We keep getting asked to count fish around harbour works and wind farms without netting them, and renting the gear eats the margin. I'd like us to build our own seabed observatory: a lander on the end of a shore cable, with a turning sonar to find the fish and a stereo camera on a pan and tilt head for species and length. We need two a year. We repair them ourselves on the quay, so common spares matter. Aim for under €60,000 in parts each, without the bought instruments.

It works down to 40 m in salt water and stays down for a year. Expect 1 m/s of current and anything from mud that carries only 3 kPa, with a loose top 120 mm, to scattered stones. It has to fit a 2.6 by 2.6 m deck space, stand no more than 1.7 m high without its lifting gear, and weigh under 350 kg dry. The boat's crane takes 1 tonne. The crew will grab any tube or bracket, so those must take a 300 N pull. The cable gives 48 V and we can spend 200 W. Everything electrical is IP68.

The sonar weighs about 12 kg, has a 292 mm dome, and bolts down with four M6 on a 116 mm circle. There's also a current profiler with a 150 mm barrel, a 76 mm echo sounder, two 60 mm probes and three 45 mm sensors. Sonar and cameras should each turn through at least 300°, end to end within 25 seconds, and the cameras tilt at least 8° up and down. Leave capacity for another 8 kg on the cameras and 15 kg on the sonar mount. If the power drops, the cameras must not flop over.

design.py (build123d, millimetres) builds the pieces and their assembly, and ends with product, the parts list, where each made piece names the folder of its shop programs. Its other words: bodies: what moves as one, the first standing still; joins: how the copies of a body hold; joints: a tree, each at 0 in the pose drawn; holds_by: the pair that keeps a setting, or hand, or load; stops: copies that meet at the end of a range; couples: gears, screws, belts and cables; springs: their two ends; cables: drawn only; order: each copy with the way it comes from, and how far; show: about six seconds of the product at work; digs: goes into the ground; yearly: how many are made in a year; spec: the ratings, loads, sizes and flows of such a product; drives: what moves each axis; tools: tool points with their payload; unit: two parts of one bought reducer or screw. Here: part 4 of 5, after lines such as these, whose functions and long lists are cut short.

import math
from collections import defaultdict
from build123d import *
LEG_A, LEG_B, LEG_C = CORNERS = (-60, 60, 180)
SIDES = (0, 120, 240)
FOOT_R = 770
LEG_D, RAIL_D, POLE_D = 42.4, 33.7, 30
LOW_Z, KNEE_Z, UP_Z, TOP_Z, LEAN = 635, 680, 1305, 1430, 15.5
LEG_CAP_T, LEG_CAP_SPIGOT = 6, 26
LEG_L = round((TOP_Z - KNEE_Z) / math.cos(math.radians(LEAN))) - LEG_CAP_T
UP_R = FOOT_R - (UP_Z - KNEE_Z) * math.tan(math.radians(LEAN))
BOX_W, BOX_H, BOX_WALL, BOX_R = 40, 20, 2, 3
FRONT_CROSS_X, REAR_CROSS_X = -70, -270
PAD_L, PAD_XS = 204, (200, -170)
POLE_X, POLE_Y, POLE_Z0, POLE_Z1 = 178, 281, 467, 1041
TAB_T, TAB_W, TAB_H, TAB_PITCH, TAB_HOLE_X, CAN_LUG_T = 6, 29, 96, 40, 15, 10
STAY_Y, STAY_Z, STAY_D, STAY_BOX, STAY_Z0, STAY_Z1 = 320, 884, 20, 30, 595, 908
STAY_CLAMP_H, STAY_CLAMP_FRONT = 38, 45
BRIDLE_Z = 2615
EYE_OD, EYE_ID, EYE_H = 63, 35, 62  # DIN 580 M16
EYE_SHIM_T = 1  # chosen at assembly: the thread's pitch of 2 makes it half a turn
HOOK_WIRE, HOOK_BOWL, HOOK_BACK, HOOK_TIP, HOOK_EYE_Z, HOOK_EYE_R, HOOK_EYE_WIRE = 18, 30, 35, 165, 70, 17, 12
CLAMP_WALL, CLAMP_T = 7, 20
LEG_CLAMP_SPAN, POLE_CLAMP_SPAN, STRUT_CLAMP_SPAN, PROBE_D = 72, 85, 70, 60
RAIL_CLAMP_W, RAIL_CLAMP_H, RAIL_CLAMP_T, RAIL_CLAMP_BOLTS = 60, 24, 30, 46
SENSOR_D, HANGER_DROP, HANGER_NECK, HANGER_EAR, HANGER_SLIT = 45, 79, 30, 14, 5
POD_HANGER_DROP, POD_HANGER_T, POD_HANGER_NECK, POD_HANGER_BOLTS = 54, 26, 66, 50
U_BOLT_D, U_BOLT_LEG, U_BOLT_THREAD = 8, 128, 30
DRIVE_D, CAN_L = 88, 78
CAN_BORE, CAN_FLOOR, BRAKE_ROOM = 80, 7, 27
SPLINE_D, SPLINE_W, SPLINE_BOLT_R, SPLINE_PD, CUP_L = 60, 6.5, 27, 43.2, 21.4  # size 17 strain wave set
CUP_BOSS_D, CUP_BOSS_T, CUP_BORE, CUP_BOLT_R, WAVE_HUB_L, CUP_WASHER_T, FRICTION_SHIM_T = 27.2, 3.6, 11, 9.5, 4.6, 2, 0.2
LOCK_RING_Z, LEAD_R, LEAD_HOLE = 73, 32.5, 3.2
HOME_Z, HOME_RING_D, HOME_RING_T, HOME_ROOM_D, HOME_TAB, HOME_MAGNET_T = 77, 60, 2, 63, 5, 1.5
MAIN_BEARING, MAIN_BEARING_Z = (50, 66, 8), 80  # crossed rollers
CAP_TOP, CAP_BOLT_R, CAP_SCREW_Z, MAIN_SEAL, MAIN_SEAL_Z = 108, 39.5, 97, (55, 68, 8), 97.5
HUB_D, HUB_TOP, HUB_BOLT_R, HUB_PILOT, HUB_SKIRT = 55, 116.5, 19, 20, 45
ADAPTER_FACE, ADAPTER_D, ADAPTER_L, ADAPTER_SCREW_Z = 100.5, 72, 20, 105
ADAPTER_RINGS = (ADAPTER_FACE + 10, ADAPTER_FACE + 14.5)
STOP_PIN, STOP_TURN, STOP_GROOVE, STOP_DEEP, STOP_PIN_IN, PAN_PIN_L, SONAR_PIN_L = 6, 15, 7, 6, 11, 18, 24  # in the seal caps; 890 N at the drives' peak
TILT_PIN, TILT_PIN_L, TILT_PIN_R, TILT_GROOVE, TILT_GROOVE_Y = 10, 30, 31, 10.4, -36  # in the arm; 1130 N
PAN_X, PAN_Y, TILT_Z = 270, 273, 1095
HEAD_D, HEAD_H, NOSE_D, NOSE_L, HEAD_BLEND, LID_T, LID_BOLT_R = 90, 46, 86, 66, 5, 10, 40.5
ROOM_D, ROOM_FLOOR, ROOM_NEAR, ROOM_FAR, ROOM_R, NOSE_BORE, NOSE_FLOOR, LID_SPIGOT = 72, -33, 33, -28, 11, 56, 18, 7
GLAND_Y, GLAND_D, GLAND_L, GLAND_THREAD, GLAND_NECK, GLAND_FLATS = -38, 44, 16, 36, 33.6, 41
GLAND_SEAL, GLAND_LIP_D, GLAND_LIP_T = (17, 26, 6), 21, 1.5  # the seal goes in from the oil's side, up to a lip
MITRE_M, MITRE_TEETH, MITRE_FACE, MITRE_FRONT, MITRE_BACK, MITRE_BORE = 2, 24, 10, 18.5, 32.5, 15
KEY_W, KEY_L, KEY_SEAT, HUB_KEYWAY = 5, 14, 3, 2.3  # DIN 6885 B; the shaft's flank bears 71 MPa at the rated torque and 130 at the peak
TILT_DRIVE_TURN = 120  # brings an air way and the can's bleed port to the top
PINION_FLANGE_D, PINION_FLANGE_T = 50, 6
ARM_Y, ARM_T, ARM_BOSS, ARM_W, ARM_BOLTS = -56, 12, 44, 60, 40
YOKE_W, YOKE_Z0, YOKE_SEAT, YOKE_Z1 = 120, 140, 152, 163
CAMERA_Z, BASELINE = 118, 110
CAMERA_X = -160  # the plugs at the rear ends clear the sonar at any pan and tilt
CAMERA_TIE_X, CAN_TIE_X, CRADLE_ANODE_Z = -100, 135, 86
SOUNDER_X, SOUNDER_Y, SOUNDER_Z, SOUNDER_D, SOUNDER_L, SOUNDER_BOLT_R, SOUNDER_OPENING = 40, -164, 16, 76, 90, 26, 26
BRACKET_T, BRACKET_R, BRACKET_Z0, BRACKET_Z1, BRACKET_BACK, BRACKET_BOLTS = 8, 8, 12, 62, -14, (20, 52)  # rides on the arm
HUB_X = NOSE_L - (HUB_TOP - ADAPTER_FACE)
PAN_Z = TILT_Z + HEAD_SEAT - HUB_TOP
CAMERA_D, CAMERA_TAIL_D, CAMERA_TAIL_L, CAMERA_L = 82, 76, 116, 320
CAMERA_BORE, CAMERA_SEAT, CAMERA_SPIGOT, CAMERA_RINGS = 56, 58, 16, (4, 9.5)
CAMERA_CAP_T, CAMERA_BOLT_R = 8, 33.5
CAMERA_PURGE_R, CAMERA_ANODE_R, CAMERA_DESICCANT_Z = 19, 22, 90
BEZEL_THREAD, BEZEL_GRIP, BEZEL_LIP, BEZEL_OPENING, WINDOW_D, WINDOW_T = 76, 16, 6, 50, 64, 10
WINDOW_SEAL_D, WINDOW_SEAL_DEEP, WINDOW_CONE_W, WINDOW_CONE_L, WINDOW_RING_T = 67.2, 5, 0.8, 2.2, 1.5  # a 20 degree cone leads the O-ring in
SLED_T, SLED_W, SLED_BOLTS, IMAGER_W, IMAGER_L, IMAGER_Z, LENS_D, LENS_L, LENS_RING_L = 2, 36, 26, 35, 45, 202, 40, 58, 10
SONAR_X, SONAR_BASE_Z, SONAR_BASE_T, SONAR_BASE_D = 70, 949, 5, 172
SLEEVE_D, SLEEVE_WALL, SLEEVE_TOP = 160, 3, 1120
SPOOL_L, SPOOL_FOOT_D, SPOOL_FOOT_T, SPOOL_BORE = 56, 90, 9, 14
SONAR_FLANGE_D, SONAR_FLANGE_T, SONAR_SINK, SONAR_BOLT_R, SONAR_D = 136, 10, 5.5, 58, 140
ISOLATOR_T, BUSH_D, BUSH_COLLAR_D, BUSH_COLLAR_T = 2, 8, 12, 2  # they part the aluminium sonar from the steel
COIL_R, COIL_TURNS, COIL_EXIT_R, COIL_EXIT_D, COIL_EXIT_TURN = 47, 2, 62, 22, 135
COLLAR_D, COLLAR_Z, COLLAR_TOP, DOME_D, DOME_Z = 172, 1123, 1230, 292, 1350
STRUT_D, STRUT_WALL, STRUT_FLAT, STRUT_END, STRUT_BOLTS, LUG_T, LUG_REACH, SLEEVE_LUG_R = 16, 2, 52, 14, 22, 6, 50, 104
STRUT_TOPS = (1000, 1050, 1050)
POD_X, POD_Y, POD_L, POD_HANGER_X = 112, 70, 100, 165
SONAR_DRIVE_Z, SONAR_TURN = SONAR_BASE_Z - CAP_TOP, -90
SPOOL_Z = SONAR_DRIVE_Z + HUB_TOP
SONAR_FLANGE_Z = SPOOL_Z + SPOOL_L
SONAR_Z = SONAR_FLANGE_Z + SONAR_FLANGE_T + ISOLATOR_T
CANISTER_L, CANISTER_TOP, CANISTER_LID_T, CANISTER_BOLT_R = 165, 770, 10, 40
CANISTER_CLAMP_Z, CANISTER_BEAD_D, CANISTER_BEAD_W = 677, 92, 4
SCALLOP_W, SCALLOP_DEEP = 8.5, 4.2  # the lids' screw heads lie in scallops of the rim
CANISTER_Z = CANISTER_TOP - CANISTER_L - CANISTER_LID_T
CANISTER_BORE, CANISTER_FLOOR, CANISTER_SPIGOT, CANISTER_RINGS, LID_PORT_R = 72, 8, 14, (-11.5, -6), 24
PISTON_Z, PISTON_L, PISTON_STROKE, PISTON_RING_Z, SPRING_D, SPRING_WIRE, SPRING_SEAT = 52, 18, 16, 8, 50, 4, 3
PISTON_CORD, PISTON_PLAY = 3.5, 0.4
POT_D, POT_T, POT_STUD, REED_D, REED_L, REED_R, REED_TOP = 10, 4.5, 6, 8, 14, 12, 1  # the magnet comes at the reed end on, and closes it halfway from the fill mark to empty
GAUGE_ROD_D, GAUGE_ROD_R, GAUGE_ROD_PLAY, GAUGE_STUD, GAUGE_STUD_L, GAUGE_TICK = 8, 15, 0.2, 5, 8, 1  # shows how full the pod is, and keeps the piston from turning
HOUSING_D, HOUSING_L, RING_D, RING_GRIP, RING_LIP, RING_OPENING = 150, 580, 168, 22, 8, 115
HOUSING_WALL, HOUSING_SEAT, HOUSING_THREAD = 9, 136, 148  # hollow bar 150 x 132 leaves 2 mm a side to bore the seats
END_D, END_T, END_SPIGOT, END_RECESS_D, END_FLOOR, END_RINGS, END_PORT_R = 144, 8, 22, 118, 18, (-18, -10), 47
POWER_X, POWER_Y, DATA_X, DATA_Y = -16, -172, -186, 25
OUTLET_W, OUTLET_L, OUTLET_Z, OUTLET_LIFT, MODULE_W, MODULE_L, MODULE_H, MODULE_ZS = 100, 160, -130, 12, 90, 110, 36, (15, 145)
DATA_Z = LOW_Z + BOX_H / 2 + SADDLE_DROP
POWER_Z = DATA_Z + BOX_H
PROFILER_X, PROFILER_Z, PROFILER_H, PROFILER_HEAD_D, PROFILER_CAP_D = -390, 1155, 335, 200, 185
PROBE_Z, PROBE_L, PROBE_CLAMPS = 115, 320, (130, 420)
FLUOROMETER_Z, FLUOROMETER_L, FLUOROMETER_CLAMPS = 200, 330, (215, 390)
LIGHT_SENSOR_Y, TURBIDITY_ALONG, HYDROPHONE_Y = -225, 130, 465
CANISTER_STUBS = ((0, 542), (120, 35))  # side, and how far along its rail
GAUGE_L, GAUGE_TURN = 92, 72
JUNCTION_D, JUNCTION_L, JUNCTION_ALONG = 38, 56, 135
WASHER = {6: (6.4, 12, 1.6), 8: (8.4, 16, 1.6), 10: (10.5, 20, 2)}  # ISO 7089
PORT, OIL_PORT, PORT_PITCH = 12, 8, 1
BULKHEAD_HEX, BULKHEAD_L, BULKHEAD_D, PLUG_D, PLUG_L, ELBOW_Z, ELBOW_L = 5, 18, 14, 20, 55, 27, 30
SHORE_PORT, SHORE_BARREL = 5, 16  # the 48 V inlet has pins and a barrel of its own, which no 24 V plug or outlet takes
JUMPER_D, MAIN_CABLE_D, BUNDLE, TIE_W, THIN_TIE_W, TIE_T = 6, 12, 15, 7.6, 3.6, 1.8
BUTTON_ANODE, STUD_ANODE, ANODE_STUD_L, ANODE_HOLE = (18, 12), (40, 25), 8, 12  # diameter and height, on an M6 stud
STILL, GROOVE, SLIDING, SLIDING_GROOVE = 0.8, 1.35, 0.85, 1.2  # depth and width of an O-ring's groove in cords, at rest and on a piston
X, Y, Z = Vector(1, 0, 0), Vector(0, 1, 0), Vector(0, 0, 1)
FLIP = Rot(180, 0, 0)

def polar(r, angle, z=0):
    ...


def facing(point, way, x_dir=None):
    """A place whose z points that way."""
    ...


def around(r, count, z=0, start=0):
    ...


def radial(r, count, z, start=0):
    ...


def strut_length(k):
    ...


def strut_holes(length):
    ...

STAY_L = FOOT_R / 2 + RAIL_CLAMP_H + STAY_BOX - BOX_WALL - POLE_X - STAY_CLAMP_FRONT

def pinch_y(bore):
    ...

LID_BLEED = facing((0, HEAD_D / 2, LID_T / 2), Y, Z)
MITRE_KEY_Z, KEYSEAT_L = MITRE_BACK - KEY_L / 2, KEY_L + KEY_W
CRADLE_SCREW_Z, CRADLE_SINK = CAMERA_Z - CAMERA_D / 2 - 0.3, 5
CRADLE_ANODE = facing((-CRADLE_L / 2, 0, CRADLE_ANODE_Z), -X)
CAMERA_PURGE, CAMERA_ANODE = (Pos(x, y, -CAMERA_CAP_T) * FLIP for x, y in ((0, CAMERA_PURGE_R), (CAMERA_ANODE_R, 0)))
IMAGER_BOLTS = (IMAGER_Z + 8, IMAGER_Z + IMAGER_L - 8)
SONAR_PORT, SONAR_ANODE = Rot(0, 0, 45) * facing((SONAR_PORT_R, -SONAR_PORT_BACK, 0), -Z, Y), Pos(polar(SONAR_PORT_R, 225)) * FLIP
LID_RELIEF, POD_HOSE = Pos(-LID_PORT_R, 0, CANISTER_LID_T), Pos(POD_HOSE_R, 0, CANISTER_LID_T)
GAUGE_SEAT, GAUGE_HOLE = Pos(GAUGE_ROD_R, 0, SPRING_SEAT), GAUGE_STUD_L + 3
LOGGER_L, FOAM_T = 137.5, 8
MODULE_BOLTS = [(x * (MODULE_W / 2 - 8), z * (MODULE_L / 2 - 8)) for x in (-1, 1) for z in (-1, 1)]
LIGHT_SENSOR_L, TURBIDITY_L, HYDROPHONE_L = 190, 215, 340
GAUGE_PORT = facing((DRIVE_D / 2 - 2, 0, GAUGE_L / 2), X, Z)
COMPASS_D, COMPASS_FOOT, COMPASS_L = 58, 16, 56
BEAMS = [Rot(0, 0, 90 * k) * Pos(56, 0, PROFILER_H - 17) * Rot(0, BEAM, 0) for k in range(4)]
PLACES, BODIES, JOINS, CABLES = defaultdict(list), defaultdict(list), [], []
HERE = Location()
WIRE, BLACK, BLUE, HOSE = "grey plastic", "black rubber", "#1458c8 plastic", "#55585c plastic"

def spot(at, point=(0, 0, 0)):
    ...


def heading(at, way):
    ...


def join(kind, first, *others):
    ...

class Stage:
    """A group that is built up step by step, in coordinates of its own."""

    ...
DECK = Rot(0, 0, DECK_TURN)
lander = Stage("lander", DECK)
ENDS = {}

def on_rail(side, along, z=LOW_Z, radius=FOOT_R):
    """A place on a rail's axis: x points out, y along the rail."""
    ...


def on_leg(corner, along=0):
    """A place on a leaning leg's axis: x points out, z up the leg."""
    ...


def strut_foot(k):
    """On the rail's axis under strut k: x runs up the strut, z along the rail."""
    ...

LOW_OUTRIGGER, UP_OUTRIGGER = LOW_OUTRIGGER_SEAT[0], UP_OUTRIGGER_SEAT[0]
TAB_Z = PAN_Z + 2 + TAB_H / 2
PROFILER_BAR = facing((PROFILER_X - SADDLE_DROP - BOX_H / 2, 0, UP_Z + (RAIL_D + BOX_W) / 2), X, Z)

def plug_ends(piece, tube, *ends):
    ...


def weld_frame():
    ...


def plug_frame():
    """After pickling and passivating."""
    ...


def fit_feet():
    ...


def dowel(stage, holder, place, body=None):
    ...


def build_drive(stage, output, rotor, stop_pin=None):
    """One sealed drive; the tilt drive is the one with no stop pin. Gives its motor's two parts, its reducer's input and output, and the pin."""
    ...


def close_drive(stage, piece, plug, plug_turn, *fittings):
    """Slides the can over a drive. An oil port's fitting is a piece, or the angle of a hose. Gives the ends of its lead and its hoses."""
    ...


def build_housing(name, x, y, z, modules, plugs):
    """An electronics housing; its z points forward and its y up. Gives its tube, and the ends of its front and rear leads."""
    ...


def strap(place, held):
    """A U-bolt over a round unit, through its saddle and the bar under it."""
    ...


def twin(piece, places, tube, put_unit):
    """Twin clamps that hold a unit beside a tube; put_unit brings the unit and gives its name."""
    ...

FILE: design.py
def hang(name, place, tube, piece, reach, way=1):
    """A sensor in a hanger that is clamped to a rail; in place, z runs along the rail and y from the hanger to the rail."""
    group = lander.aside(name, place * Pos(0, -HANGER_DROP, 0) * Rot(0, 90 * way, 0))
    holder = group.put("Sensor hanger")
    join("clamp", holder, tube, group.put(piece, Pos(0, 0, -reach), Z, 200))
    group.put("Screw M6x25", facing((13, pinch_y(SENSOR_D), 0), X))
    end = group.socket(Pos(0, 0, -reach) * FLIP)
    lander.take(group, -Vector(heading(place, Y)), 30)
    join("clamp", lander.put("Rail clamp", place, Y, 30), tube)
    lander.each("Screw M6x40", [place * facing((side * RAIL_CLAMP_BOLTS / 2, RAIL_CLAMP_H, 0), Y) for side in (-1, 1)], Z, 45)
    lander.put("Set screw M6x16", place * facing((0, RAIL_CLAMP_H, 0), Y), Z, 20)
    return end


def close_canister(stage, length, plug, plug_turn=0, hose=None):
    lid = stage.aside("lid", Pos(0, 0, length))
    cover = lid.put("Canister lid" if hose is None else "Pod lid")
    lid.o_rings("O-ring 68x2", CANISTER_RINGS, way=-Z)
    lid.put("Relief valve" if hose is None else "Oil relief valve", LID_RELIEF)
    ends = lid.socket(Pos(0, 0, CANISTER_LID_T) * Rot(0, 0, plug_turn), plug), hose and lid.banjo(POD_HOSE * Rot(0, 0, hose))
    if hose is not None:  # trips when the piston nears the lid; it is soldered to the connector's leads once that is screwed home
        join("glue", cover, lid.put("Oil level switch", Pos(-REED_R, 0, REED_TOP - REED_L), -Z, 20))
        for y, colour in ((-1, "red"), (1, "black")):
            lid.run(1, f"{colour} plastic", lid.end((0, y, CANISTER_LID_T - CAN_FLOOR), -Z), lid.end((REED_D / 2 - REED_R, y, 5 - CANISTER_SPIGOT), X), (0, y, 5 - CANISTER_SPIGOT), straight=0.6)
    stage.take(lid, Z, 30)
    stage.each("Screw M4x12", around(CANISTER_BOLT_R, 6, length + CANISTER_LID_T - SCALLOP_DEEP, 30))
    return ends


def build_camera(stage):
    stage.put("Camera cap")
    end = stage.socket(Pos(0, 0, -CAMERA_CAP_T) * Rot(0, 0, -90) * FLIP, "Angle plug")
    stage.put("Port plug", CAMERA_PURGE, Z, 10)
    stage.put("Button anode", CAMERA_ANODE, Z, 12)
    stage.o_rings("O-ring 54x2", CAMERA_RINGS)
    sled = stage.aside("sled")
    join("snap", sled.put("Camera sled"), sled.put("Grommet", Pos(0, 0, CAMERA_SPIGOT + SLED_T), Z, 10))
    stage.take(sled, Z, 60)
    stage.each("Screw M3x8", around(SLED_BOLTS / 2, 2, CAMERA_SPIGOT + SLED_T), Z, 15)
    stage.put("Imager", Pos(0, 0, IMAGER_Z), Y)
    stage.put("Camera desiccant", facing((0, -IMAGER_W / 2, CAMERA_DESICCANT_Z), Y))
    stage.each("Screw M3x8", [facing((0, -IMAGER_W / 2 - SLED_T, z), -Y) for z in (CAMERA_DESICCANT_Z, *IMAGER_BOLTS)])
    ring = Pos(0, 0, IMAGER_Z + IMAGER_L + LENS_L - 18)
    stage.put("Lens ring", ring)
    stage.put("Set screw M3x6", ring * facing((LENS_D / 2 + 6, 0, LENS_RING_L / 2), X), Z, 10)
    tube = stage.put("Camera tube", HERE, Z, CAMERA_L)
    stage.each("Screw M4x16", [seat * FLIP for seat in around(CAMERA_BOLT_R, 4, -CAMERA_CAP_T, 45)], Z, 20)
    stage.put("Window", Pos(0, 0, CAMERA_L - WINDOW_T))
    stage.o_rings("O-ring 63x2", [CAMERA_L - WINDOW_SEAL_DEEP])
    stage.put("Window ring", Pos(0, 0, CAMERA_L), Z, 15)
    stage.put("Bezel", Pos(0, 0, CAMERA_L))
    stage.run(4, WIRE, stage.end((0, 0, CAN_FLOOR - CAMERA_CAP_T), Z), stage.end((0, 0, IMAGER_Z), -Z), (0, 0, 50), (0, 14, 130))
    return tube, end


RAILS, UPPER_RAILS, LEGS, POLE = weld_frame()
plug_frame()
fit_feet()

# Current profiler, lowered through the upper tier and moved into its corner
profiler = lander.aside("profiler", Pos(PROFILER_X, 0, PROFILER_Z))
PROFILER, *_ = profiler.unit([("Profiler housing", HERE), ("Profiler end cap", HERE), ("Profiler head", HERE), *[("Profiler transducer", beam) for beam in BEAMS]])
ENDS["profiler"] = profiler.socket(Rot(0, 0, 70) * FLIP, "Angle plug")
PROFILER_SEAT = facing((PROFILER_X, 0, PROFILER_BAR.position.Z), Z, -Y)
lander.put("Saddle", PROFILER_SEAT, Z, 60)
lander.take(profiler, [(330, 0, 0), (0, 0, 400)])
strap(PROFILER_SEAT, PROFILER)

# The two electronics housings
for name, x, y, z, seats, modules, plugs in (("power", POWER_X, POWER_Y, POWER_Z, PAD_XS, ("Power converter", "Modem and switch"), {SHORE_PORT: "Shore plug"}),
                                            ("data", DATA_X, DATA_Y, DATA_Z, (FRONT_CROSS_X, REAR_CROSS_X), ("Computer", "Serial server"), {0: "Twin plug"})):
    seats = [facing((at, y, z), X, Y) for at in seats]
    lander.each("Saddle", seats, Y)
    housing, tube, ENDS[name + " link"], ENDS[name] = build_housing(name, x, y, z, modules, plugs)
    lander.take(housing, [(0, 0, 60), (900, 0, 0)])
    for seat in seats:
        strap(seat, tube)

# Sonar column: sleeve, drive, sonar and oil compensator
column = lander.aside("sonar column", Pos(SONAR_X, 0, 0))
base, sleeve = column.put("Sonar base", Pos(0, 0, SONAR_BASE_Z)), column.put("Sonar sleeve", Pos(0, 0, SONAR_BASE_Z + SONAR_BASE_T))
join("weld", sleeve, base, *[column.put("Rear sleeve lug" if side else "Front sleeve lug", facing(polar(SLEEVE_D / 2, side, z), polar(1, side + 90), polar(1, side)) * Pos(0, 0, -LUG_T / 2), X) for side, z in zip(SIDES, STRUT_TOPS)])
join("snap", base, column.put("Base grommet", Pos(polar(COIL_EXIT_R, COIL_EXIT_TURN, SONAR_BASE_Z + SONAR_BASE_T)), -Z, 12))

on_column = lambda z: Pos(0, 0, z) * Rot(0, 0, SONAR_TURN)
sonar_drive = column.aside("drive", on_column(SONAR_DRIVE_Z))
SONAR_MOTOR, SONAR_REDUCER, SONAR_PIN = build_drive(sonar_drive, "sonar", "sonar rotor", SONAR_PIN_L)
ENDS["sonar drive"], ENDS["sonar oil out"], ENDS["sonar oil in"] = close_drive(sonar_drive, "Sonar can", "Angle plug", -55, 180, 135)
sonar_drive.put("Port plug", Pos(0, 0, HUB_TOP - 3), Z, 10, "sonar")
column.take(sonar_drive, -Z, 40)
column.each("Sunk screw M4x12", around(CAP_BOLT_R, 6, SONAR_BASE_Z + SONAR_BASE_T), Z, 180)
spool = column.aside("spool", on_column(SPOOL_Z), "sonar")
SPOOL = spool.put("Sonar spool")
dowel(spool, SPOOL, Pos(0, 0, SPOOL_L))
column.take(spool, Z, 180)
column.put("Sonar flange", on_column(SONAR_FLANGE_Z), Z, 120, "sonar")
column.each("Screw M5x70", around(HUB_BOLT_R, 4, SONAR_FLANGE_Z + SONAR_FLANGE_T - SONAR_SINK, 45), Z, 180, "sonar")
column.put("Sonar isolator", on_column(SONAR_Z - ISOLATOR_T), Z, 110, "sonar")
sonar = column.aside("sonar", Pos(0, 0, SONAR_Z), "sonar")
sonar.unit([("Sonar body", on_column(0)), ("Sonar array", Pos(0, 0, COLLAR_TOP - SONAR_Z)), ("Sonar dome", Pos(0, 0, DOME_Z - SONAR_Z))])
ENDS["sonar"] = sonar.socket(on_column(0) * SONAR_PORT, "Angle plug")
sonar.put("Button anode", on_column(0) * SONAR_ANODE, Z, 12)
column.take(sonar, Z, 170)
for piece, under in (("Insulating bush", 0), ("Washer M6", BUSH_COLLAR_T), ("Screw M6x30", BUSH_COLLAR_T + WASHER[6][2])):
    column.each(piece, [seat * FLIP for seat in around(SONAR_BOLT_R, 4, SONAR_FLANGE_Z - under)], Z, 100, "sonar")
pod = column.aside("compensator", facing((POD_X - SONAR_X, POD_Y, SONAR_BASE_Z - POD_HANGER_DROP), X, Z))  # with its oil port at the top
POD = pod.put("Compensator pod")
pod.put("Inlet filter", FLIP, Z, 10)
SPRING = pod.put("Compensator spring", Pos(0, 0, CANISTER_FLOOR - SPRING_SEAT), Z, 110)
piston = pod.aside("piston", Pos(0, 0, PISTON_Z), "piston")
PISTON = piston.put("Piston")
piston.put("Piston magnet", Pos(-REED_R, 0, PISTON_L - POT_T), Z, 15)
piston.put("O-ring 65x3.5", Pos(0, 0, PISTON_RING_Z + SLIDING_GROOVE * PISTON_CORD / 2), Z, 40)
piston.put("Gauge rod", GAUGE_SEAT, -Z, 45)
pod.take(piston, Z, 125)
ENDS["oil switch"], ENDS["oil"] = close_canister(pod, POD_L, "Angle plug", 120, -120)
pod_hanger = Pos(0, 0, POD_HANGER_X - POD_X) * Rot(0, 0, -90)
join("clamp", pod.put("Pod hanger", pod_hanger, -Z, 80), POD)
pod.put("Screw M6x25", pod_hanger * facing((13, pinch_y(DRIVE_D), 0), X))
column.take(pod, [(0, 0, -5), (0, 120, 0)])
column.each("Screw M6x16", [Pos(POD_HANGER_X - SONAR_X, POD_Y + side * POD_HANGER_BOLTS / 2, SONAR_BASE_Z + SONAR_BASE_T) for side in (-1, 1)])
lander.take(column, [(0, 0, 40), (-80, -40, 0), (0, 0, 700)])
for k in range(3):
    at = strut_foot(k) * Pos(LUG_REACH, 0, LUG_T / 2 + STRUT_WALL)
    lander.put("Rear strut" if k else "Front strut", at * facing((-STRUT_END, 0, 0), X, Z), [(10, 0, 0), (0, -60, 0)])
    for along in strut_holes(strut_length(k)):
        lander.screws(8, 25, [at * Pos(along - STRUT_END, 0, STRUT_WALL)])
        lander.nut(8, at * Pos(along - STRUT_END, 0, -STRUT_WALL - LUG_T) * FLIP)

# Stay from the pole to the front rail
STAY_CLAMP = Pos(POLE_X, POLE_Y, STAY_Z)
STAY_BACK = STAY_CLAMP * Rot(0, 0, 90)
join("clamp", POLE, lander.put("Stay clamp", STAY_CLAMP, X, 30), lander.put("Stay clamp back", STAY_BACK, Y, 30))
lander.each("Screw M6x40", [STAY_BACK * facing((side * RAIL_CLAMP_BOLTS / 2, RAIL_CLAMP_H, 0), Y) for side in (-1, 1)], Z, 45)
rod = facing((POLE_X + STAY_CLAMP_FRONT, STAY_Y, STAY_Z), X)
lander.put("Stay rod", rod, Z, 20)
stay_seat = on_rail(0, STAY_Y) * facing((0, 0, 0), Y, Z)
stay = lander.aside("stay post")
STAY_FOOT = stay.put("Rail clamp back", stay_seat)
STAY_POST = Pos(FOOT_R / 2 + RAIL_CLAMP_H + STAY_BOX / 2, STAY_Y, 0)
join("weld", STAY_FOOT, stay.put("Stay post", STAY_POST, X))
lander.take(stay, X)
join("clamp", RAILS[0], STAY_FOOT, lander.put("Rail clamp", stay_seat * FLIP, [(0, 20, 0), (-120, 0, 0)]))
lander.each("Screw M6x40", [stay_seat * FLIP * facing((side * RAIL_CLAMP_BOLTS / 2, RAIL_CLAMP_H, 0), Y) for side in (-1, 1)], Z, 45)
lander.put("Set screw M6x16", stay_seat * FLIP * facing((0, RAIL_CLAMP_H, 0), Y, X), [(0, 0, 30), (-120, 0, 0)])
lander.screws(8, 16, [rod * Pos(0, 0, STAY_L + BOX_WALL)])
plug_ends("Square plug", "Stay post-1", STAY_POST * Pos(0, 0, STAY_Z1))

# Camera head: pan drive, elbow, tilt drive, cradle and cameras
pan_drive = lander.aside("pan drive", Pos(PAN_X, PAN_Y, PAN_Z))
PAN_MOTOR, PAN_REDUCER, PAN_PIN = build_drive(pan_drive, "head", "pan rotor", PAN_PIN_L)
ENDS["pan drive"], ENDS["pan oil in"] = close_drive(pan_drive, "Pan can", "Plug", 0, -100, "Fill valve")
pan_drive.put("O-ring 51x2", Pos(0, 0, HUB_TOP - STILL), Z, 20, "head")
head = Stage(pan_drive.name, DECK * Pos(PAN_X, PAN_Y, TILT_Z), "head")
head.steps = pan_drive.steps
HEAD = head.put("Head")
head.each("Screw M5x16", around(HUB_BOLT_R, 4, ROOM_FLOOR, 45), Z, 100)
ACROSS, ALONG = facing((0, 0, 0), Y, X), facing((0, 0, 0), X, Z) * Rot(0, 0, 180 / MITRE_TEETH - TILT_DRIVE_TURN)
key_at = lambda z: facing((MITRE_BORE / 2 - KEY_SEAT, 0, z), X, Z)
_, outer = head.unit([("Blind bearing inner ring", ACROSS * Pos(0, 0, ROOM_NEAR), "cameras"), ("Blind bearing outer ring", ACROSS * Pos(0, 0, ROOM_NEAR))], -Y, 100)
join("press", outer, HEAD)
head.put("Gear shim", ACROSS * Pos(0, 0, MITRE_BACK), [(0, 0, -8), (0, -70, 0)], body="cameras")
WHEEL = head.put("Mitre gear", ACROSS, -Y, 90, "cameras")
cross_shaft = head.aside("tilt shaft", ACROSS, "cameras")
join("glue", cross_shaft.put("Tilt shaft"), cross_shaft.put("Key 5x5x14", key_at(MITRE_KEY_Z)))
head.take(cross_shaft, -Y, 100)
head.put("Shim ring", ACROSS * Pos(0, 0, ROOM_FAR), -Z, 50, "cameras")  # chosen at assembly, to take up the shaft's end play
gland = head.aside("gland", facing((0, GLAND_Y, 0), -Y, X))
GLAND = gland.put("Gland")
join("press", GLAND, gland.put("Gland seal", Pos(0, 0, GLAND_L - GLAND_LIP_T - GLAND_SEAL[2]), -Z, 30))
_, outer = gland.unit([("Gland bearing inner ring", Pos(0, 0, GLAND_Y - ROOM_FAR), "cameras"), ("Gland bearing outer ring", Pos(0, 0, GLAND_Y - ROOM_FAR))], -Z, 20)
join("press", GLAND, outer)
gland.put("O-ring 33x2.5", Pos(0, 0, -1.5), -Z, 20)
head.take(gland, -Y, 50)
tilt_drive = head.aside("tilt drive", facing((NOSE_L + ADAPTER_FACE, 0, 0), -X, Z) * Rot(0, 0, TILT_DRIVE_TURN))
TILT_MOTOR, TILT_REDUCER, _ = build_drive(tilt_drive, "tilt pinion", "tilt rotor")
ENDS["tilt drive"], = close_drive(tilt_drive, "Tilt can", "Angle plug", 90 - TILT_DRIVE_TURN, "Port plug")
tilt_drive.o_rings("O-ring 66x2", ADAPTER_RINGS)
pinion = Stage(tilt_drive.name, head.at * ALONG, "tilt pinion")
pinion.steps = tilt_drive.steps
pinion.put("Pinion shaft", HERE, -Z)
pinion.each("Screw M5x16", [seat * FLIP for seat in around(HUB_BOLT_R, 4, HUB_X - PINION_FLANGE_T, 45)])
pinion.put("Gear shim", Pos(0, 0, MITRE_BACK), -Z, 20)
pinion.put("Key 5x5x14", key_at(MITRE_KEY_Z), Z, 10)
PINION = pinion.put("Mitre gear", HERE, -Z)
pinion.put("End washer", Pos(0, 0, MITRE_FRONT) * FLIP)
pinion.put("Screw M5x12", Pos(0, 0, MITRE_FRONT - 1.6) * FLIP)
head.take(tilt_drive, X, 80)
head.each("Sunk screw M3x10", [facing((NOSE_L, 0, 0), X, Z) * seat for seat in radial(NOSE_D / 2 - 0.5, 6, ADAPTER_FACE - ADAPTER_SCREW_Z, 30)], Z, 15)
lid = head.aside("lid", Pos(0, 0, HEAD_H))
lid.put("Head lid")
lid.o_rings("O-ring 68x2", [-5], way=-Z)
lid.nipple(LID_BLEED)
head.take(lid, Z, 30)
head.each("Sunk screw M3x16", around(LID_BOLT_R, 4, HEAD_H + LID_T, 45))
rig = Stage(pan_drive.name, head.at, "cameras")
rig.steps = pan_drive.steps
ARM = facing((0, ARM_Y, 0), -Y, X)
arm = rig.aside("arm", ARM)
join("press", arm.put("Tilt arm"), TILT_STOP := arm.put(f"Dowel pin {TILT_PIN}x{TILT_PIN_L}", Pos(0, TILT_PIN_R, ARM_Y - TILT_GROOVE_Y + 1), -Z, 15))
rig.take(arm, -Y, 30)
rig.put("End washer", ARM * Pos(0, 0, ARM_T))
rig.put("Screw M5x12", ARM * Pos(0, 0, ARM_T + 1.6))
rig.put("Set screw M6x16", ARM * facing((0, -ARM_BOSS / 2, ARM_T / 2), -Y), Z, 20)
rig.put("Cradle")
rig.put("Stud anode", CRADLE_ANODE, Z, 15)
rig.each("Sunk screw M6x20", [Pos(side * ARM_BOLTS / 2, ARM_Y - ARM_T / 2, CRADLE_SCREW_Z) for side in (-1, 1)])
rig.put("Sounder bracket", HERE, -Y)
rig.each("Screw M5x20", [ARM * Pos(0, z, ARM_T + BRACKET_T) for z in BRACKET_BOLTS])
SOUNDER = facing((SOUNDER_X, SOUNDER_Y, SOUNDER_Z), X, Y)
rig.put("Echo sounder", SOUNDER)
rig.each("Screw M5x20", [SOUNDER * seat * FLIP for seat in around(SOUNDER_BOLT_R, 3, -BRACKET_T)])
ENDS["sounder"] = rig.socket(SOUNDER * FLIP)
TUBES, TAILS = [], []
for name, side in (("left camera", -1), ("right camera", 1)):
    camera = rig.aside(name, facing((CAMERA_X, side * BASELINE / 2, CAMERA_Z), X, Y))
    tube, ENDS[name] = build_camera(camera)
    rig.take(camera, Z, 60)
    TUBES.append(tube)
    TAILS.append(Pos(PAN_X, PAN_Y, TILT_Z) * facing((CAMERA_TIE_X, side * BASELINE / 2, CAMERA_Z), X, -Z))
join("clamp", rig.put("Camera yoke"), *TUBES)
rig.each("Screw M6x60", [Pos(side * ARM_BOLTS / 2, 0, YOKE_SEAT) for side in (-1, 1)], Z, 65)
lander.take(pan_drive, [(0, -3, 0), (500, 0, 10)])
lander.each("Screw M6x16", [facing((POLE_X + POLE_D / 2 + TAB_HOLE_X, POLE_Y + TAB_T / 2, TAB_Z + side * TAB_PITCH), Y) for side in (-1, 1)])

# Further instruments. The heading sensor stands among the drives' magnets, so it works by gyro alone; north comes from the profiler's compass, 600 from the nearest of them
COMPASS = facing((POLE_X - POLE_D / 2 - TAB_HOLE_X, POLE_Y + TAB_T / 2, TAB_Z + TAB_PITCH / 2), Y, Z)
lander.put("Heading sensor", COMPASS)
lander.each("Screw M6x16", [COMPASS * seat * FLIP for seat in around(TAB_PITCH / 2, 2, -TAB_T)])
ENDS["heading"] = lander.socket(COMPASS * Pos(0, 0, COMPASS_L) * Rot(0, 0, 180), "Angle plug")


def put_probe():
    at = on_leg(LEG_A, PROBE_Z) * Pos(-LEG_CLAMP_SPAN, 0, 0)
    body, *_ = lander.unit([("Probe", at), ("Probe guard", at), ("Oxygen sensor", at)], Vector(heading(at, Y)), 80)
    ENDS["probe"] = lander.socket(at * FLIP)
    return body


def put_fluorometer():
    at = on_leg(LEG_C, FLUOROMETER_Z) * Pos(-LEG_CLAMP_SPAN, 0, 0)
    body = lander.put("Fluorometer", at, Y, 80)
    ENDS["fluorometer"] = lander.socket(at * FLIP)
    return body


def put_gauge():
    at = GAUGE * Pos(POLE_CLAMP_SPAN, 0, 0)
    body = lander.put("Tide gauge", at, Y, 80)
    ENDS["gauge"] = lander.socket(at * GAUGE_PORT)
    return body


def put_junction():
    stage = lander.aside("junction", JUNCTION * Pos(STRUT_CLAMP_SPAN, 0, -CLAMP_T / 2 - 2))
    body = stage.put("Cable junction")
    ENDS["junction in"], ENDS["junction out"] = stage.socket(Pos(0, 0, JUNCTION_L), "Cable termination"), stage.socket(Rot(0, 0, 90) * FLIP, "Angle plug")
    lander.take(stage, [(0, 60, 0), (0, 0, 80), (300, 0, 0)])
    return body


def put_canister(k):
    at = on_rail(*CANISTER_STUBS[k], CANISTER_Z)
    stage = lander.aside(f"canister {k + 1}", at * Pos(POLE_CLAMP_SPAN, 0, 0))
    cup = stage.put("Canister")
    stage.put("Foam pad", Pos(0, 0, CANISTER_FLOOR), Z, 170)
    stage.put("Logger", Pos(0, 0, CANISTER_L - CANISTER_SPIGOT - LOGGER_L), Z, 170)
    ENDS[f"canister {k + 1}"], _ = close_canister(stage, CANISTER_L, "Twin plug")
    stage.run(3, WIRE, stage.end((0, 0, CANISTER_L + CANISTER_LID_T - CAN_FLOOR), -Z), stage.end((0, 0, CANISTER_L - CANISTER_SPIGOT - 20), Z))
    lander.take(stage, Vector(heading(at, Y)), 100)
    return cup


GAUGE = Pos(POLE_X, POLE_Y, POLE_Z0) * Rot(0, 0, GAUGE_TURN)
JUNCTION = strut_foot(0) * facing((JUNCTION_ALONG, 0, LUG_T / 2 + STRUT_WALL), -X, -Y)
twin("Leg clamp", [on_leg(LEG_A, z) * Rot(0, 180, 0) for z in PROBE_CLAMPS], LEGS[LEG_A], put_probe)
twin("Leg clamp", [on_leg(LEG_C, z) * Rot(0, 180, 0) for z in FLUOROMETER_CLAMPS], LEGS[LEG_C], put_fluorometer)
twin("Strut clamp", [JUNCTION], "Front strut-1", put_junction)
twin("Pole clamp", [GAUGE * Pos(0, 0, GAUGE_L - 20)], POLE, put_gauge)
for k, (side, along) in enumerate(CANISTER_STUBS):
    twin("Pole clamp", [on_rail(side, along, CANISTER_CLAMP_Z)], f"Stub-{k + 1}", lambda: put_canister(k))
HANGING, STANDING = facing((0, 0, 0), -Y, X), facing((0, 0, 0), Y, X)
ENDS["light"] = hang("light sensor", on_rail(0, LIGHT_SENSOR_Y, UP_Z, UP_R) * HANGING, UPPER_RAILS[0], "Light sensor", LIGHT_SENSOR_L - 50)
ENDS["turbidity"] = hang("turbidity sensor", on_rail(240, TURBIDITY_ALONG, UP_Z, UP_R) * HANGING, UPPER_RAILS[240], "Turbidity sensor", 70, -1)
ENDS["hydrophone"] = hang("hydrophone", on_rail(0, HYDROPHONE_Y) * STANDING, RAILS[0], "Hydrophone", 35, -1)

for corner in CORNERS:
    top = on_leg(corner, LEG_L + LEG_CAP_T)
    lander.put("Eye shim", top)
    eye = lander.put("Eye bolt", top * Pos(0, 0, EYE_SHIM_T))  # its ring lies in the plane of leg and sling
    ring = (top * Pos(0, 0, EYE_SHIM_T + EYE_H - EYE_OD / 2)).position
    pull = (Vector(0, 0, BRIDLE_Z) - ring).normalized()
    at = facing(ring + pull * (EYE_ID / 2 + HOOK_BOWL - HOOK_WIRE / 2), pull, polar(1, corner - 90))  # the hook lies across the ring
    hook = lander.put("Sling hook", at, [(22, 0, -2), (10, 0, 25), (0, 0, 60)])
    lander.steps[-1]["turn"] = {"at": spot(DECK * at), "axis": heading(DECK * at, -Y), "angle": 90}
    lander.put("Hook latch", at, Y, 30)
    join("linked", eye, hook)
    lander.run(9, "#2f7fd0 rope", ("frame", DECK * at * Pos(0, 0, HOOK_EYE_Z + HOOK_EYE_R + HOOK_EYE_WIRE / 2)), lander.end((0, 0, BRIDLE_Z), -pull))
lander.run(4, "#2f7fd0 rope", ("frame", DECK * on_leg(LEG_A, LEG_L) * facing((-LEG_D / 2, 0, 0), Y * 0.5 - X)),
           ("frame", DECK * on_rail(0, LIGHT_SENSOR_Y, UP_Z, UP_R) * facing((0, -RAIL_CLAMP_T / 2, RAIL_CLAMP_H - 3), Z - Y)))  # the light sensor's lanyard


# ---------------------------------------------------------------- cables and hoses, tied along the tubes
# Rails: 48 V, 7 A from the surface station by the red cable; its stop switch cuts this supply, and with it all drives, and the tilt brake closes.
#   24 V, 12 A from the power converter, through the junction on the front strut to the data housing too, on three cores each way; 5 V is made on each board for its own logic.
# Each outlet board has eight fused, switched 24 V outlets of 3 A, and passes each port's one data pair on to the modules: single-pair Ethernet for sonar and cameras, else RS-485.
#   Power housing: turbidity sensor, light sensor, profiler, sonar drive, oil level switch (a contact, read by the modem's alarm input), a spare, probe, fluorometer.
#   Data housing: both loggers on one bus, sonar, both cameras, pan drive, tilt drive, heading sensor, echo sounder.
#   Each logger takes 24 V and RS-485 on four contacts of its connector, and feeds and reads the hydrophone or the tide gauge on the other four.
# Each drive's jumper (8 x 0.5 mm2, 5 A) brings 24 V and RS-485 to its driver board. That board's three-phase bridge drives the motor
#   (1.5 A; two shunts hold it to 2.7 A at the most), its MOSFET the brake (0.3 A; on the tilt drive only). It reads the rotor's magnet on its axis,
#   counts the turns, and writes count and angle to its FRAM every millisecond. When the 24 V fall, capacitors behind a diode carry the logic for 30 ms more;
#   the rotor coasts a fifth of a turn, so the count holds. The home switch tells the side of home at any time, and checks the count at its edge.
# Oil: two fixed hoses lead from the compensator through the sonar drive to the pan drive, whose hollow hub feeds the head and the tilt drive.
#   The circuit is evacuated at the head lid's nipple, filled at the pan drive's valve to the gauge rod's middle tick, and bled at the top of each drive:
#   the nipples of both seal caps and the head lid, and the tilt can's plug. The valve in the pod's lid opens at 1 bar, should the piston reach its stop.


def lane(place, tube, k=None, lift=0):
    """The middle of a bundle beside a tube, or of its strand k; in place, z runs along the tube and x toward the bundle."""
    return (place * Pos(Vector((tube + BUNDLE) / 2 + lift, 0) + (Vector() if k is None else polar(JUMPER_D * 0.72, 45 + 90 * k)))).position


def tie(piece, held, *places, body="frame"):
    for place in places:
        lander.steps.append({"put": [name := lander.copy(piece, place, body)], "in_place": "tied"})
        join("tie", name, held)


up_leg = lambda corner, along, turn: on_leg(corner, along) * Rot(0, 0, turn)
by_rail = lambda side, along, way, *tier: on_rail(side, along, *tier) * facing((0, 0, 0), Y, way)
under_top = lambda side, along: by_rail(side, along, -Z, UP_Z, UP_R)
under_bar = lambda along: UP_OUTRIGGER * facing((along, 0, 0), X, -Y)
by_pole = lambda z: Pos(POLE_X, POLE_Y, z) * Rot(0, 0, -90)
by_post = lambda z: STAY_POST * Pos(0, 0, z) * Rot(0, 0, -90)
by_can = lambda x: Pos(PAN_X, PAN_Y, TILT_Z) * facing((x, 0, 0), X, Y)
tie("Leg tie", LEGS[LEG_A], up_leg(LEG_A, 500, -60), up_leg(LEG_A, 65, -60))
tie("Loom tie", LEGS[LEG_C], up_leg(LEG_C, 490, 90), up_leg(LEG_C, 300, 90))
tie("Rail tie", RAILS[240], by_rail(240, 480, X), by_rail(240, -20, X))
tie("Rail tie", RAILS[0], by_rail(0, -500, -X))
tie("Thin rail tie", RAILS[0], *[by_rail(0, along, -X) for along in range(100, 176, 15)])
tie("Rail tie", RAILS[120], by_rail(120, -200, X))
tie("Rail tie", UPPER_RAILS[120], under_top(120, -150), under_top(120, 250))
tie("Rail tie", UPPER_RAILS[240], under_top(240, -100), under_top(240, -280))
tie("Pole tie", POLE, by_pole(720), by_pole(780))
tie("Post tie", "Stay post-1", *[by_post(z) for z in (866, 848, 830, 812)])
tie("Bar tie", "Upper outrigger-1", under_bar(260), under_bar(205))
tie("Can tie", "Tilt can-1", by_can(CAN_TIE_X), body="head")
for tube, tail in zip(TUBES, TAILS):
    tie("Camera tie", tube, tail, body="cameras")


def down_leg_c(turn, k):
    return [lane(up_leg(LEG_C, along, turn), LEG_D, k, lift) for along, lift in ((530, 0), (450, 0), (420, 9), (360, 9), (330, 0), (270, 0), (245, 9), (185, 9))]


def from_outrigger(k):
    sag = (12, 3, 10, 19)[k]
    bar = [lane(under_bar(along), BOX_W, -1 - k, lift) for along, lift in ((300, 0), (230, 0), (180, 0), (110, sag))]
    return bar + [lane(under_top(120, along), RAIL_D, k, lift) for along, lift in ((-330, sag), (-190, 0), (-110, 0), (210, 0), (290, 0))] + down_leg_c(-90, k)


def under_tail(side, k, *alongs):
    return [lane(TAILS[side] * Pos(0, 0, along), CAMERA_TAIL_D, k) for along in alongs]


def coil():
    """The sonar's lead from its grommet up to its plug. It winds and unwinds half a turn round the spool, between radii of 39 and 58."""
    plug = (DECK.inverse() * ENDS["sonar"][1]).position - X * SONAR_X
    sweep = (COIL_EXIT_TURN - math.degrees(math.atan2(plug.Y, plug.X))) % 360 + 360 * COIL_TURNS
    low, steps = SPOOL_Z + SPOOL_FOOT_T + JUMPER_D, round(sweep / 45)
    turns = [polar(COIL_R / math.cos(math.pi / 8), COIL_EXIT_TURN - sweep * k / steps, low + 3 + 0.9 * k) for k in range(2, steps - 1)]
    return [point + X * SONAR_X for point in (*[polar(COIL_EXIT_R, COIL_EXIT_TURN, z) for z in (SONAR_BASE_Z - 70, SONAR_BASE_Z - 22, low + 7)], *turns)]


def from_ac_rail(k):
    return [lane(under_top(240, along), RAIL_D, k) for along in (-60, -140, -240, -320)] + down_leg_c(90, k)


def up_pole(k):
    return [lane(by_pole(z), POLE_D, k) for z in (665, 750, 810)]


POWER, DATA = ENDS["power"], ENDS["data"]
jumper = lambda finish, first, last, *corners, **more: lander.run(JUMPER_D, finish, first, last, *corners, **more)
lander.run(MAIN_CABLE_D, "#d8101c plastic", lander.end((1800, -1480, MAIN_CABLE_D / 2), polar(1, 150)), POWER[SHORE_PORT], (1420, -1265, 6), (1140, -1105, 90), (830, -925, 430), (500, -740, 745), (345, -645, 940),
           *[lane(up_leg(LEG_A, along, -60), LEG_D, None, lift) for along, lift in ((370, 9), (440, 9), (470, 0), (560, 0))], (327, -670, 1276), (402, -734, 1073), (438, -703, 886), (386, -711, 822),
           lane(up_leg(LEG_A, 100, -60), LEG_D), lane(up_leg(LEG_A, 30, -60), LEG_D), (319, -704, 648), *[lane(by_rail(240, along, X), RAIL_D) for along in (540, 420, 40, -80)], (-444, -284, 649), (-517, -220, 696))
jumper(BLACK, ENDS["power link"], ENDS["junction in"], (383, -170, 713), (345, -145, 630), (360, -87, 503))
jumper(BLACK, ENDS["junction out"], ENDS["data link"], (248, 127, 761), (222, 134, 698), (209, 57, 703))
jumper(BLACK, ENDS["probe"], POWER[6], (360, -590, 645), *[lane(by_rail(0, along, -X), RAIL_D) for along in (-540, -460)], (362, -400, 560), (355, -300, 550), (320, -210, 615), (200, -172, 618), (-300, -165, 615), (-421, -153, 636), (-447, -173, 696))
jumper(BLACK, ENDS["fluorometer"], POWER[7], (-660, -50, 745), (-560, -160, 760), (-460, -213, 745))
jumper(BLACK, ENDS["turbidity"], POWER[0], (-174, -454, 1235), (-170, -317, 1279), *from_ac_rail(0), (-700, -70, 800), (-560, -190, 790))
jumper("#7fa6c8 plastic", ENDS["light"], POWER[1], (68, -240, 1285), (-30, -255, 1300), (-130, -250, 1285), *from_ac_rail(1), (-690, -60, 815), (-560, -160, 810))
jumper(BLACK, ENDS["profiler"], POWER[2], (-370, 95, 1080), (-430, 50, 970), (-480, -90, 860), (-450, -155, 805))
jumper(BLACK, ENDS["sonar drive"], POWER[3], (-10, -75, 815), (-119, -73, 799), (-334, -72, 815), (-441, -62, 797), (-443, -116, 772))
jumper(BLACK, ENDS["oil switch"], POWER[4], (221, -35, 822), (130, -72, 790), (-120, -72, 775), (-330, -72, 771), (-422, -60, 765), (-439, -109, 744))
tail = lambda end, way: (end[0], end[1] * Pos(way * JUMPER_D / 2))
CANISTER_1, CANISTER_2 = ENDS["canister 1"], ENDS["canister 2"]
jumper(BLACK, tail(CANISTER_1, X), ENDS["hydrophone"], (498, 530, 885), (545, 490, 850), (552, 462, 733))
jumper(BLACK, tail(CANISTER_2, X), ENDS["gauge"], (-215, 420, 865), (-170, 411, 800), (-150, 395, 650), *[lane(by_rail(120, along, X), RAIL_D) for along in (-160, -240)], (90, 540, 590), (170, 580, 470), (265, 545, 505))
jumper(BLACK, tail(DATA[0], -X), tail(CANISTER_1, -X), (-640, -10, 700), (-560, 40, 600), (-300, 60, 595), (100, 70, 600), (300, 20, 610), *[lane(by_rail(0, along, -X), RAIL_D) for along in (60, 140, 215)],
       (352, 270, 690), (335, 380, 660), (330, 470, 660), (340, 530, 760), (405, 545, 875))
jumper(BLACK, tail(DATA[0], X), tail(CANISTER_2, -X), (-640, -10, 830), (-520, 150, 870), (-300, 330, 900))
jumper(BLACK, DATA[3], ENDS["pan drive"], (-597, 103, 747), (-545, 148, 710), (-300, 165, 660), (-70, 225, 668), (150, 225, 680), (330, 265, 690), *[lane(by_post(z), STAY_BOX, 1) for z in (770, 840, 905)], (365, 280, 905), (350, 275, 848))
jumper(BLACK, DATA[5], ENDS["heading"], (-596, 76, 690), (-549, 128, 672), (-303, 139, 651), (-72, 207, 650), (62, 256, 673), *up_pole(1), (130, 275, 840), (125, 345, 860), (148, 367, 920))
jumper(BLACK, DATA[1], ENDS["sonar"], (-575, 25, 847), (-520, 14, 849), (-270, 25, 828), (-80, 40, 835), *coil(), riding=8)
jumper(HOSE, ENDS["oil"], ENDS["sonar oil in"], (250, 135, 880), (215, 125, 810), (150, 115, 825))
jumper(HOSE, ENDS["sonar oil out"], ENDS["pan oil in"], (60, 130, 835), (150, 165, 800), (250, 140, 800), (252, 163, 918))

# The head's four leads are tied on both sides of their loops, so that no plug takes a pull. Each loop is about 850 long, where the farthest pan and tilt ask 690
jumper(BLUE, DATA[2], ENDS["left camera"], (-648, 55, 781), *from_outrigger(0)[::-1], (-40, 600, 1220), (-45, 555, 1015), (60, 470, 950), (90, 380, 1090), (190, 290, 1100), (222, 232, 1120), *under_tail(0, 1, 30, -20), (122, 220, 1142), riding=5, straight=42)
jumper(BLUE, DATA[6], ENDS["right camera"], (-664, 38, 719), *from_outrigger(1)[::-1], (-30, 640, 1235), (-10, 600, 1020), (100, 520, 920), (210, 430, 1000), (220, 350, 1110), *under_tail(1, 1, 30, -20), (122, 328, 1142), riding=4, straight=42)
jumper(BLACK, DATA[7], ENDS["sounder"], (-639, 0, 716), (-660, 44, 779), *from_outrigger(2)[::-1], (-55, 570, 1215), (-60, 520, 1010), (30, 430, 950), (70, 350, 1100), (170, 270, 1095), (222, 205, 1112), *under_tail(0, 2, 30, -20), (115, 170, 1160), (150, 110, 1111), riding=6)
jumper(BLACK, DATA[4], ENDS["tilt drive"], (-650, 90, 750), *from_outrigger(3)[::-1], (-20, 630, 1200), (30, 580, 1000), (180, 500, 925), (320, 400, 960), (340, 330, 1095), *[lane(by_can(x), DRIVE_D, 1) for x in (110, 160)], (455, 365, 1085), riding=4)

# ---------------------------------------------------------------- what each piece is

STEEL, STEEL_LOOK, BLASTED = "stainless steel 316", "stainless steel", "#b4b2ac stainless steel"
ALLOY, ACETAL, RED = "aluminium 6061-T6", "acetal (POM)", "#d2120f paint"


def thread(male, d, pitch, start, end):
    return {"male": male, "d": d, "pitch": pitch, "from": [round(v, 3) for v in start], "to": [round(v, 3) for v in end]}


def axial(male, d, pitch, z0, z1):
    return thread(male, d, pitch, (0, 0, z0), (0, 0, z1))


def tapped(d, pitch, places, depth):
    return [thread(False, d, pitch, place.position, (place * Pos(0, 0, -depth)).position) for place in places]


def made(material, finish, *names, **more):
    return {name: {"folder": name.lower().replace(" ", "_").replace("-", "_"), "material": material, "finish": finish, **more} for name in names}


def bought(what, material, finish, grams, *threads):
    return {"bought": what, "material": material, "finish": finish, "grams": grams, **({"threads": list(threads)} if threads else {})}


PORT_THREAD = axial(False, PORT, PORT_PITCH, 0, 12)
SLEEVE_THREAD = axial(False, BULKHEAD_D, 1.5, BULKHEAD_HEX + 2, BULKHEAD_L)
BARREL_THREAD = axial(True, BULKHEAD_D, 1.5, BULKHEAD_HEX, BULKHEAD_L)
MODULE_THREADS = tapped(3, 0.5, [Pos(x, y, 0) * FLIP for x, y in MODULE_BOLTS], 8)
REDUCER = "strain wave reducer of size 17, cup type, ratio 120, 24 N m, momentary peak 75 N m"
MOTOR = "frameless torque motor 50 x 8, bore 26, wound for 24 V, 0.25 N m at 1.5 A, 0.7 N m peak"
ROLLERS = "crossed roller bearing 50 x 66 x 8, 7.2 kN"
BRAKE = "spring-applied brake 0.5 N m, 24 V, bore 8, 46 x 25, lining for running in oil"
SONAR = "imaging sonar with oil-filled dome, 24 V 25 W, single-pair Ethernet"
PROFILER_UNIT = "acoustic current profiler, four beams, 600 kHz, with flux-gate compass, 24 V 5 W"
PROBE = "conductivity, temperature and depth probe with oxygen sensor, 24 V 2 W"
HOOK = "eye sling hook with safety latch, forged, 1000 kg"
standard = lambda start, norm, finish=STEEL_LOOK: {piece: {"bought": f"{norm} {piece.split()[-1]}", "finish": finish} for piece in PLACES if piece.startswith(start)}

PIECES = {
    **made("mild steel S235", RED, "Dish", "Spike", "Foot hub"),
    **made(STEEL, STEEL_LOOK, "Foot flange", "Anode lug", "Post", "Leg", "Leg cap", "Lower rail", "Upper rail", "Front cross member", "Rear cross member", "Bearer", "Short bearer", "Saddle bar", "Crush sleeve", "Pole", "Stub", "Pole tab",
           "Lower outrigger", "Upper outrigger", "Rail lug", "Front sleeve lug", "Rear sleeve lug", "Front strut", "Rear strut", "Stay post", "Rail clamp back", "Sonar base", "Sonar sleeve", "Sonar spool", "Sonar flange", "Sounder bracket", "Tilt arm",
           "Home ring", "Bearing spacer", "Cup washer", "Wave spacer", "End shield", "Rotor shaft", "Tilt rotor shaft"),
    **made("duplex stainless steel 1.4462", STEEL_LOOK, "Tilt shaft", "Pinion shaft"),
    **made(STEEL, BLASTED, "Sonar can", "Pan can", "Tilt can", "Can lug", "Gear head", "Seal cap", "Tilt adapter", "Head lid", "Canister", "Canister lid", "Pod lid", "Compensator pod"),
    **made(STEEL, STEEL_LOOK, "Stay rod", threads=[axial(True, 10, 1.5, -14, -3)]),
    **made(STEEL, STEEL_LOOK, "Output hub", threads=[axial(True, MAIN_BEARING[0], 1, LOCK_RING_Z, HOME_Z + 1)]),
    **made(STEEL, STEEL_LOOK, "Lock ring", threads=[axial(False, MAIN_BEARING[0], 1, LOCK_RING_Z, HOME_Z)]),
    **made(STEEL, BLASTED, "Head", threads=[thread(False, GLAND_THREAD, 1.5, (0, GLAND_Y + 3, 0), (0, ROOM_FAR, 0))]),
    **made(STEEL, STEEL_LOOK, "Gland", threads=[axial(True, GLAND_THREAD, 1.5, GLAND_Y - ROOM_FAR, -3)]),
    **made(STEEL, "#7d838a stainless steel", "Housing tube", threads=[axial(True, HOUSING_THREAD, 2, end * HOUSING_L / 2, end * (HOUSING_L / 2 - RING_GRIP + 1)) for end in (-1, 1)]),
    **made("phosphor bronze", "bronze", "Stay clamp", threads=tapped(10, 1.5, [facing((STAY_CLAMP_FRONT, STAY_Y - POLE_Y, 0), X)], 16)),
    **made("phosphor bronze", "bronze", "Stay clamp back"),
    **made(ALLOY, "aluminium", "Motor housing", "Heat bridge"),
    **made(ALLOY, "#9a9a96 anodised aluminium", "Sensor hanger", "Pod hanger", "Rail clamp", "Camera cap"),
    **made(ALLOY, "#b9b7b0 anodised aluminium", "Pole clamp", "Pole clamp back", "Strut clamp", "Strut clamp back"),
    **made(ALLOY, "#2b2c2e anodised aluminium", "Cradle", "Camera yoke"),
    **made(ALLOY, "#8d8f92 anodised aluminium", "Camera tube", threads=[axial(True, BEZEL_THREAD, 1.5, CAMERA_L - BEZEL_GRIP + 2.5, CAMERA_L)]),
    **made(ALLOY, "#6c6e72 anodised aluminium", "Bezel", threads=[axial(False, BEZEL_THREAD, 1.5, -BEZEL_GRIP, -3)]),
    **made("aluminium 5052-H32", "aluminium", "Tray", "Camera sled"),
    **made(ACETAL, "white plastic", "Leg clamp", "Leg clamp back", "Saddle", "Centring disc", "Sonar isolator", "Window ring"),
    **made(ACETAL, "white plastic", "Piston", threads=tapped(GAUGE_STUD, 0.8, [GAUGE_SEAT * FLIP], GAUGE_HOLE)),
    **made(STEEL, STEEL_LOOK, "Gauge rod", threads=[axial(True, GAUGE_STUD, 0.8, 2, GAUGE_STUD_L)]),

    **made(ACETAL, "black plastic", "Lens ring", "Front end cap", "Rear end cap"),
    **made(ACETAL, "black plastic", "Locking ring", threads=[axial(False, HOUSING_THREAD, 2, -RING_GRIP, END_T - 5)]),
    **made(STEEL, STEEL_LOOK, "Compensator spring"),
    **made("foam", "dark grey foam", "Foam pad"),
    **made("FR4", "green", "Driver board", "Outlet board"),
    **standard("Screw M", "ISO4762"), **standard("Sunk screw M", "ISO10642"), **standard("Set screw M", "ISO4026"), **standard("Bolt M", "ISO4017"),
    **standard("Washer M", "ISO7089"), **standard("Lock nut M", "ISO7040"), **standard("O-ring", "ORING", "black rubber"), **standard("Reducer screw M", "ISO4762", "blackened steel"),
    **standard("Dowel pin", "ISO2338"),
    **{f"{name} bearing {ring} ring": {"bought": f"BEARING {number}"} for name, number in (("Rotor", 688), ("Blind", 6902), ("Gland", 6903)) for ring in ("inner", "outer")},
    "Key 2x2x8": bought("parallel key DIN6885 A 2 x 2 x 8, steel C45", "steel C45", "bright steel", 0.2),
    "Key 5x5x14": bought("square-ended parallel key DIN6885 B 5 x 5 x 14, steel C45", "steel C45", "bright steel", 2.7),
    **{f"{shape} plug": bought(f"tube end plug or cap, plug for tube {size}", "polyethylene", "grey plastic", grams)
       for shape, size, grams in (("Box", "40 x 20 x 1-2", 5.2), ("Round", "dia. 30 x 1-2.5", 3.9), ("Square", "30 x 30 x 1-2.5", 4.9))},
    "Grommet": bought("rubber grommet for a 12 mm hole, 12 x 8, 2 mm panel", "rubber", "black rubber", 0.95),
    "Base grommet": bought("split rubber grommet for a 22 mm hole, grips a 6 mm cable, 5 mm panel", "rubber", "black rubber", 4.3),
    "Insulating bush": bought("insulating bush with collar for M6, 8 x 10", "PA6", "white plastic", 0.4),
    "Shim ring": bought("shim ring 17 x 24 x 0.5, steel, DIN 988", "steel", "bright steel", 0.9),
    "Gear shim": bought("precision shim 15 x 18, steel, chosen from 0.3 to 0.7 to set the backlash", "steel", "bright steel", 0.3),
    "Friction shim": bought("diamond-coated friction shim for a size 17 flexspline, 0.2 thick, friction 0.6", "steel", "nickel", 0.7),
    "Large washer": bought("large washer ISO7093 4.3 x 12 x 1", "stainless steel 316", STEEL_LOOK, 0.8),
    "Main bearing inner ring": bought(ROLLERS, "bearing steel", "ground steel", 30),
    "Main bearing outer ring": bought(ROLLERS, "bearing steel", "ground steel", 50),
    "Circular spline": bought(REDUCER, "cast iron", "grey steel", 75),
    "Flexspline": bought(REDUCER, "alloy steel", "bright steel", 30),
    "Wave generator": bought(REDUCER, "bearing steel", "bright steel", 45, *tapped(3, 0.5, radial(9.4, 4, -SPLINE_W - WAVE_HUB_L / 2)[:2], 5.4)),
    "Stator": bought(MOTOR, "laminated silicon steel", "steel", 40),
    "Stator winding": bought(MOTOR, "copper, potted", "copper", 22),
    "Motor rotor": bought(MOTOR, "steel ring with neodymium magnets", "nickel", 33),
    "Home switch": bought("Hall switch in a plain barrel 3 x 20, 5 V, open collector, with lead", "brass", "nickel", 1),
    "Home magnet": bought("flexible neodymium magnet strip 2 x 1.5 x 92, magnetised through its thickness", "neodymium in rubber NBR", "dark grey plastic", 1.4),
    "Brake": bought(BRAKE, "mild steel S235", "zinc steel", 177),
    "Brake disc": bought(BRAKE, "steel hub, aluminium disc with linings", "black linings", 13),
    "Encoder magnet": bought("encoder magnet 6 x 2.5, N35H, diametrically magnetised", "neodymium", "nickel", 0.5),
    "Main seal": bought("rotary shaft seal 55 x 68 x 8, for pressure, with dust lip, stainless spring", "rubber NBR", "black rubber", 18),
    "Seal retainer": {**bought("flat snap ring for a 68 bore, 1.1 thick, stainless 316", "stainless steel 316", STEEL_LOOK, 5), "flexible": True},
    "Gland seal": bought("rotary shaft seal 17 x 26 x 6, for pressure, with dust lip, stainless spring", "rubber NBR", "black rubber", 3),
    "Mitre gear": bought("mitre gear module 2, 24 teeth, bore 15 with keyway, hardened, paired for 0.08 of backlash", "alloy steel", "blackened steel", 85),
    "End washer": bought("shaft end washer 5.3 x 20 x 1.6", "stainless steel 316", STEEL_LOOK, 4),
    "Standoff": bought("threaded spacer M3 x 8 with a stud of 6, brass", "brass", "brass", 1.7, axial(True, 3, 0.5, -6, 0), axial(False, 3, 0.5, 2, 8)),
    "Long standoff": bought("threaded spacer M3 x 35 with a stud of 6, brass", "brass", "brass", 7.7, axial(True, 3, 0.5, -6, 0), axial(False, 3, 0.5, 29, 35)),
    "Board standoff": bought("threaded spacer M3 x 12, tapped through, brass", "brass", "brass", 1.4, axial(False, 3, 0.5, 0, OUTLET_LIFT)),
    "Eye bolt": bought("eye bolt DIN580 M16, 700 kg, stainless A4", "stainless steel 316", STEEL_LOOK, 273, axial(True, 16, 2, -27, 0)),
    "Eye shim": bought("shim washer 17 x 35, stainless 316, chosen from 0.1 to 2 to bring the eye into line with its sling", "stainless steel 316", STEEL_LOOK, 6),
    "Sling hook": bought(HOOK, "alloy steel", "#b98850 paint", 400),
    "Hook latch": bought(HOOK, "stainless steel 316", STEEL_LOOK, 12),
    "U-bolt": bought("U-bolt pipe clip M8 for 150 mm, stainless A4", "stainless steel 316", STEEL_LOOK, 200,
                     *[thread(True, 8, 1.25, (x, -U_BOLT_LEG, 0), (x, U_BOLT_THREAD - U_BOLT_LEG, 0)) for x in (-(HOUSING_D + U_BOLT_D) / 2, (HOUSING_D + U_BOLT_D) / 2)]),
    "Anode": bought("zinc disc anode 130 x 35 with cast-in steel core, for one M10 bolt", "zinc", "zinc", 2900),
    "Stud anode": bought("zinc anode 40 x 25 with cast-in stud M6", "zinc", "zinc", 225, axial(True, 6, 1, -ANODE_STUD_L, 0)),
    "Button anode": bought("zinc anode 18 x 12 with cast-in stud M6", "zinc", "zinc", 23, axial(True, 6, 1, -ANODE_STUD_L, 0)),
    "Bulkhead": bought("wet-mateable bulkhead connector, 8 keyed contacts of 5 A, M12 x 1 x 7, with face O-ring", "stainless steel 316", STEEL_LOOK, 25, axial(True, PORT, PORT_PITCH, -7, 0), BARREL_THREAD),
    "Long bulkhead": bought("wet-mateable bulkhead connector, 8 keyed contacts of 10 A, M12 x 1 x 28, with face O-ring", "stainless steel 316", STEEL_LOOK, 38, axial(True, PORT, PORT_PITCH, -28, -8), BARREL_THREAD),
    "Shore inlet": bought("wet-mateable bulkhead inlet, 4 keyed pins of 10 A, barrel M16 x 1.5, M12 x 1 x 28, with face O-ring", "stainless steel 316", STEEL_LOOK, 44,
                          axial(True, PORT, PORT_PITCH, -28, -8), axial(True, SHORE_BARREL, 1.5, BULKHEAD_HEX, BULKHEAD_L)),
    "Shore plug": bought("cable termination with 4 keyed sockets, moulded polyurethane boot and locking sleeve M16 x 1.5", "TPU", "black plastic", 80, axial(False, SHORE_BARREL, 1.5, BULKHEAD_HEX + 2, BULKHEAD_L)),
    "Bulkhead nut": bought("nut M12 x 1 with captive plastic, steel and lock washers", "stainless steel 316", STEEL_LOOK, 9, axial(False, PORT, PORT_PITCH, 0, 7.5)),
    "Plug": bought("wet-mateable cable plug, 8 keyed contacts, with locking sleeve", "rubber CR", "#e01818 plastic", 22, SLEEVE_THREAD),
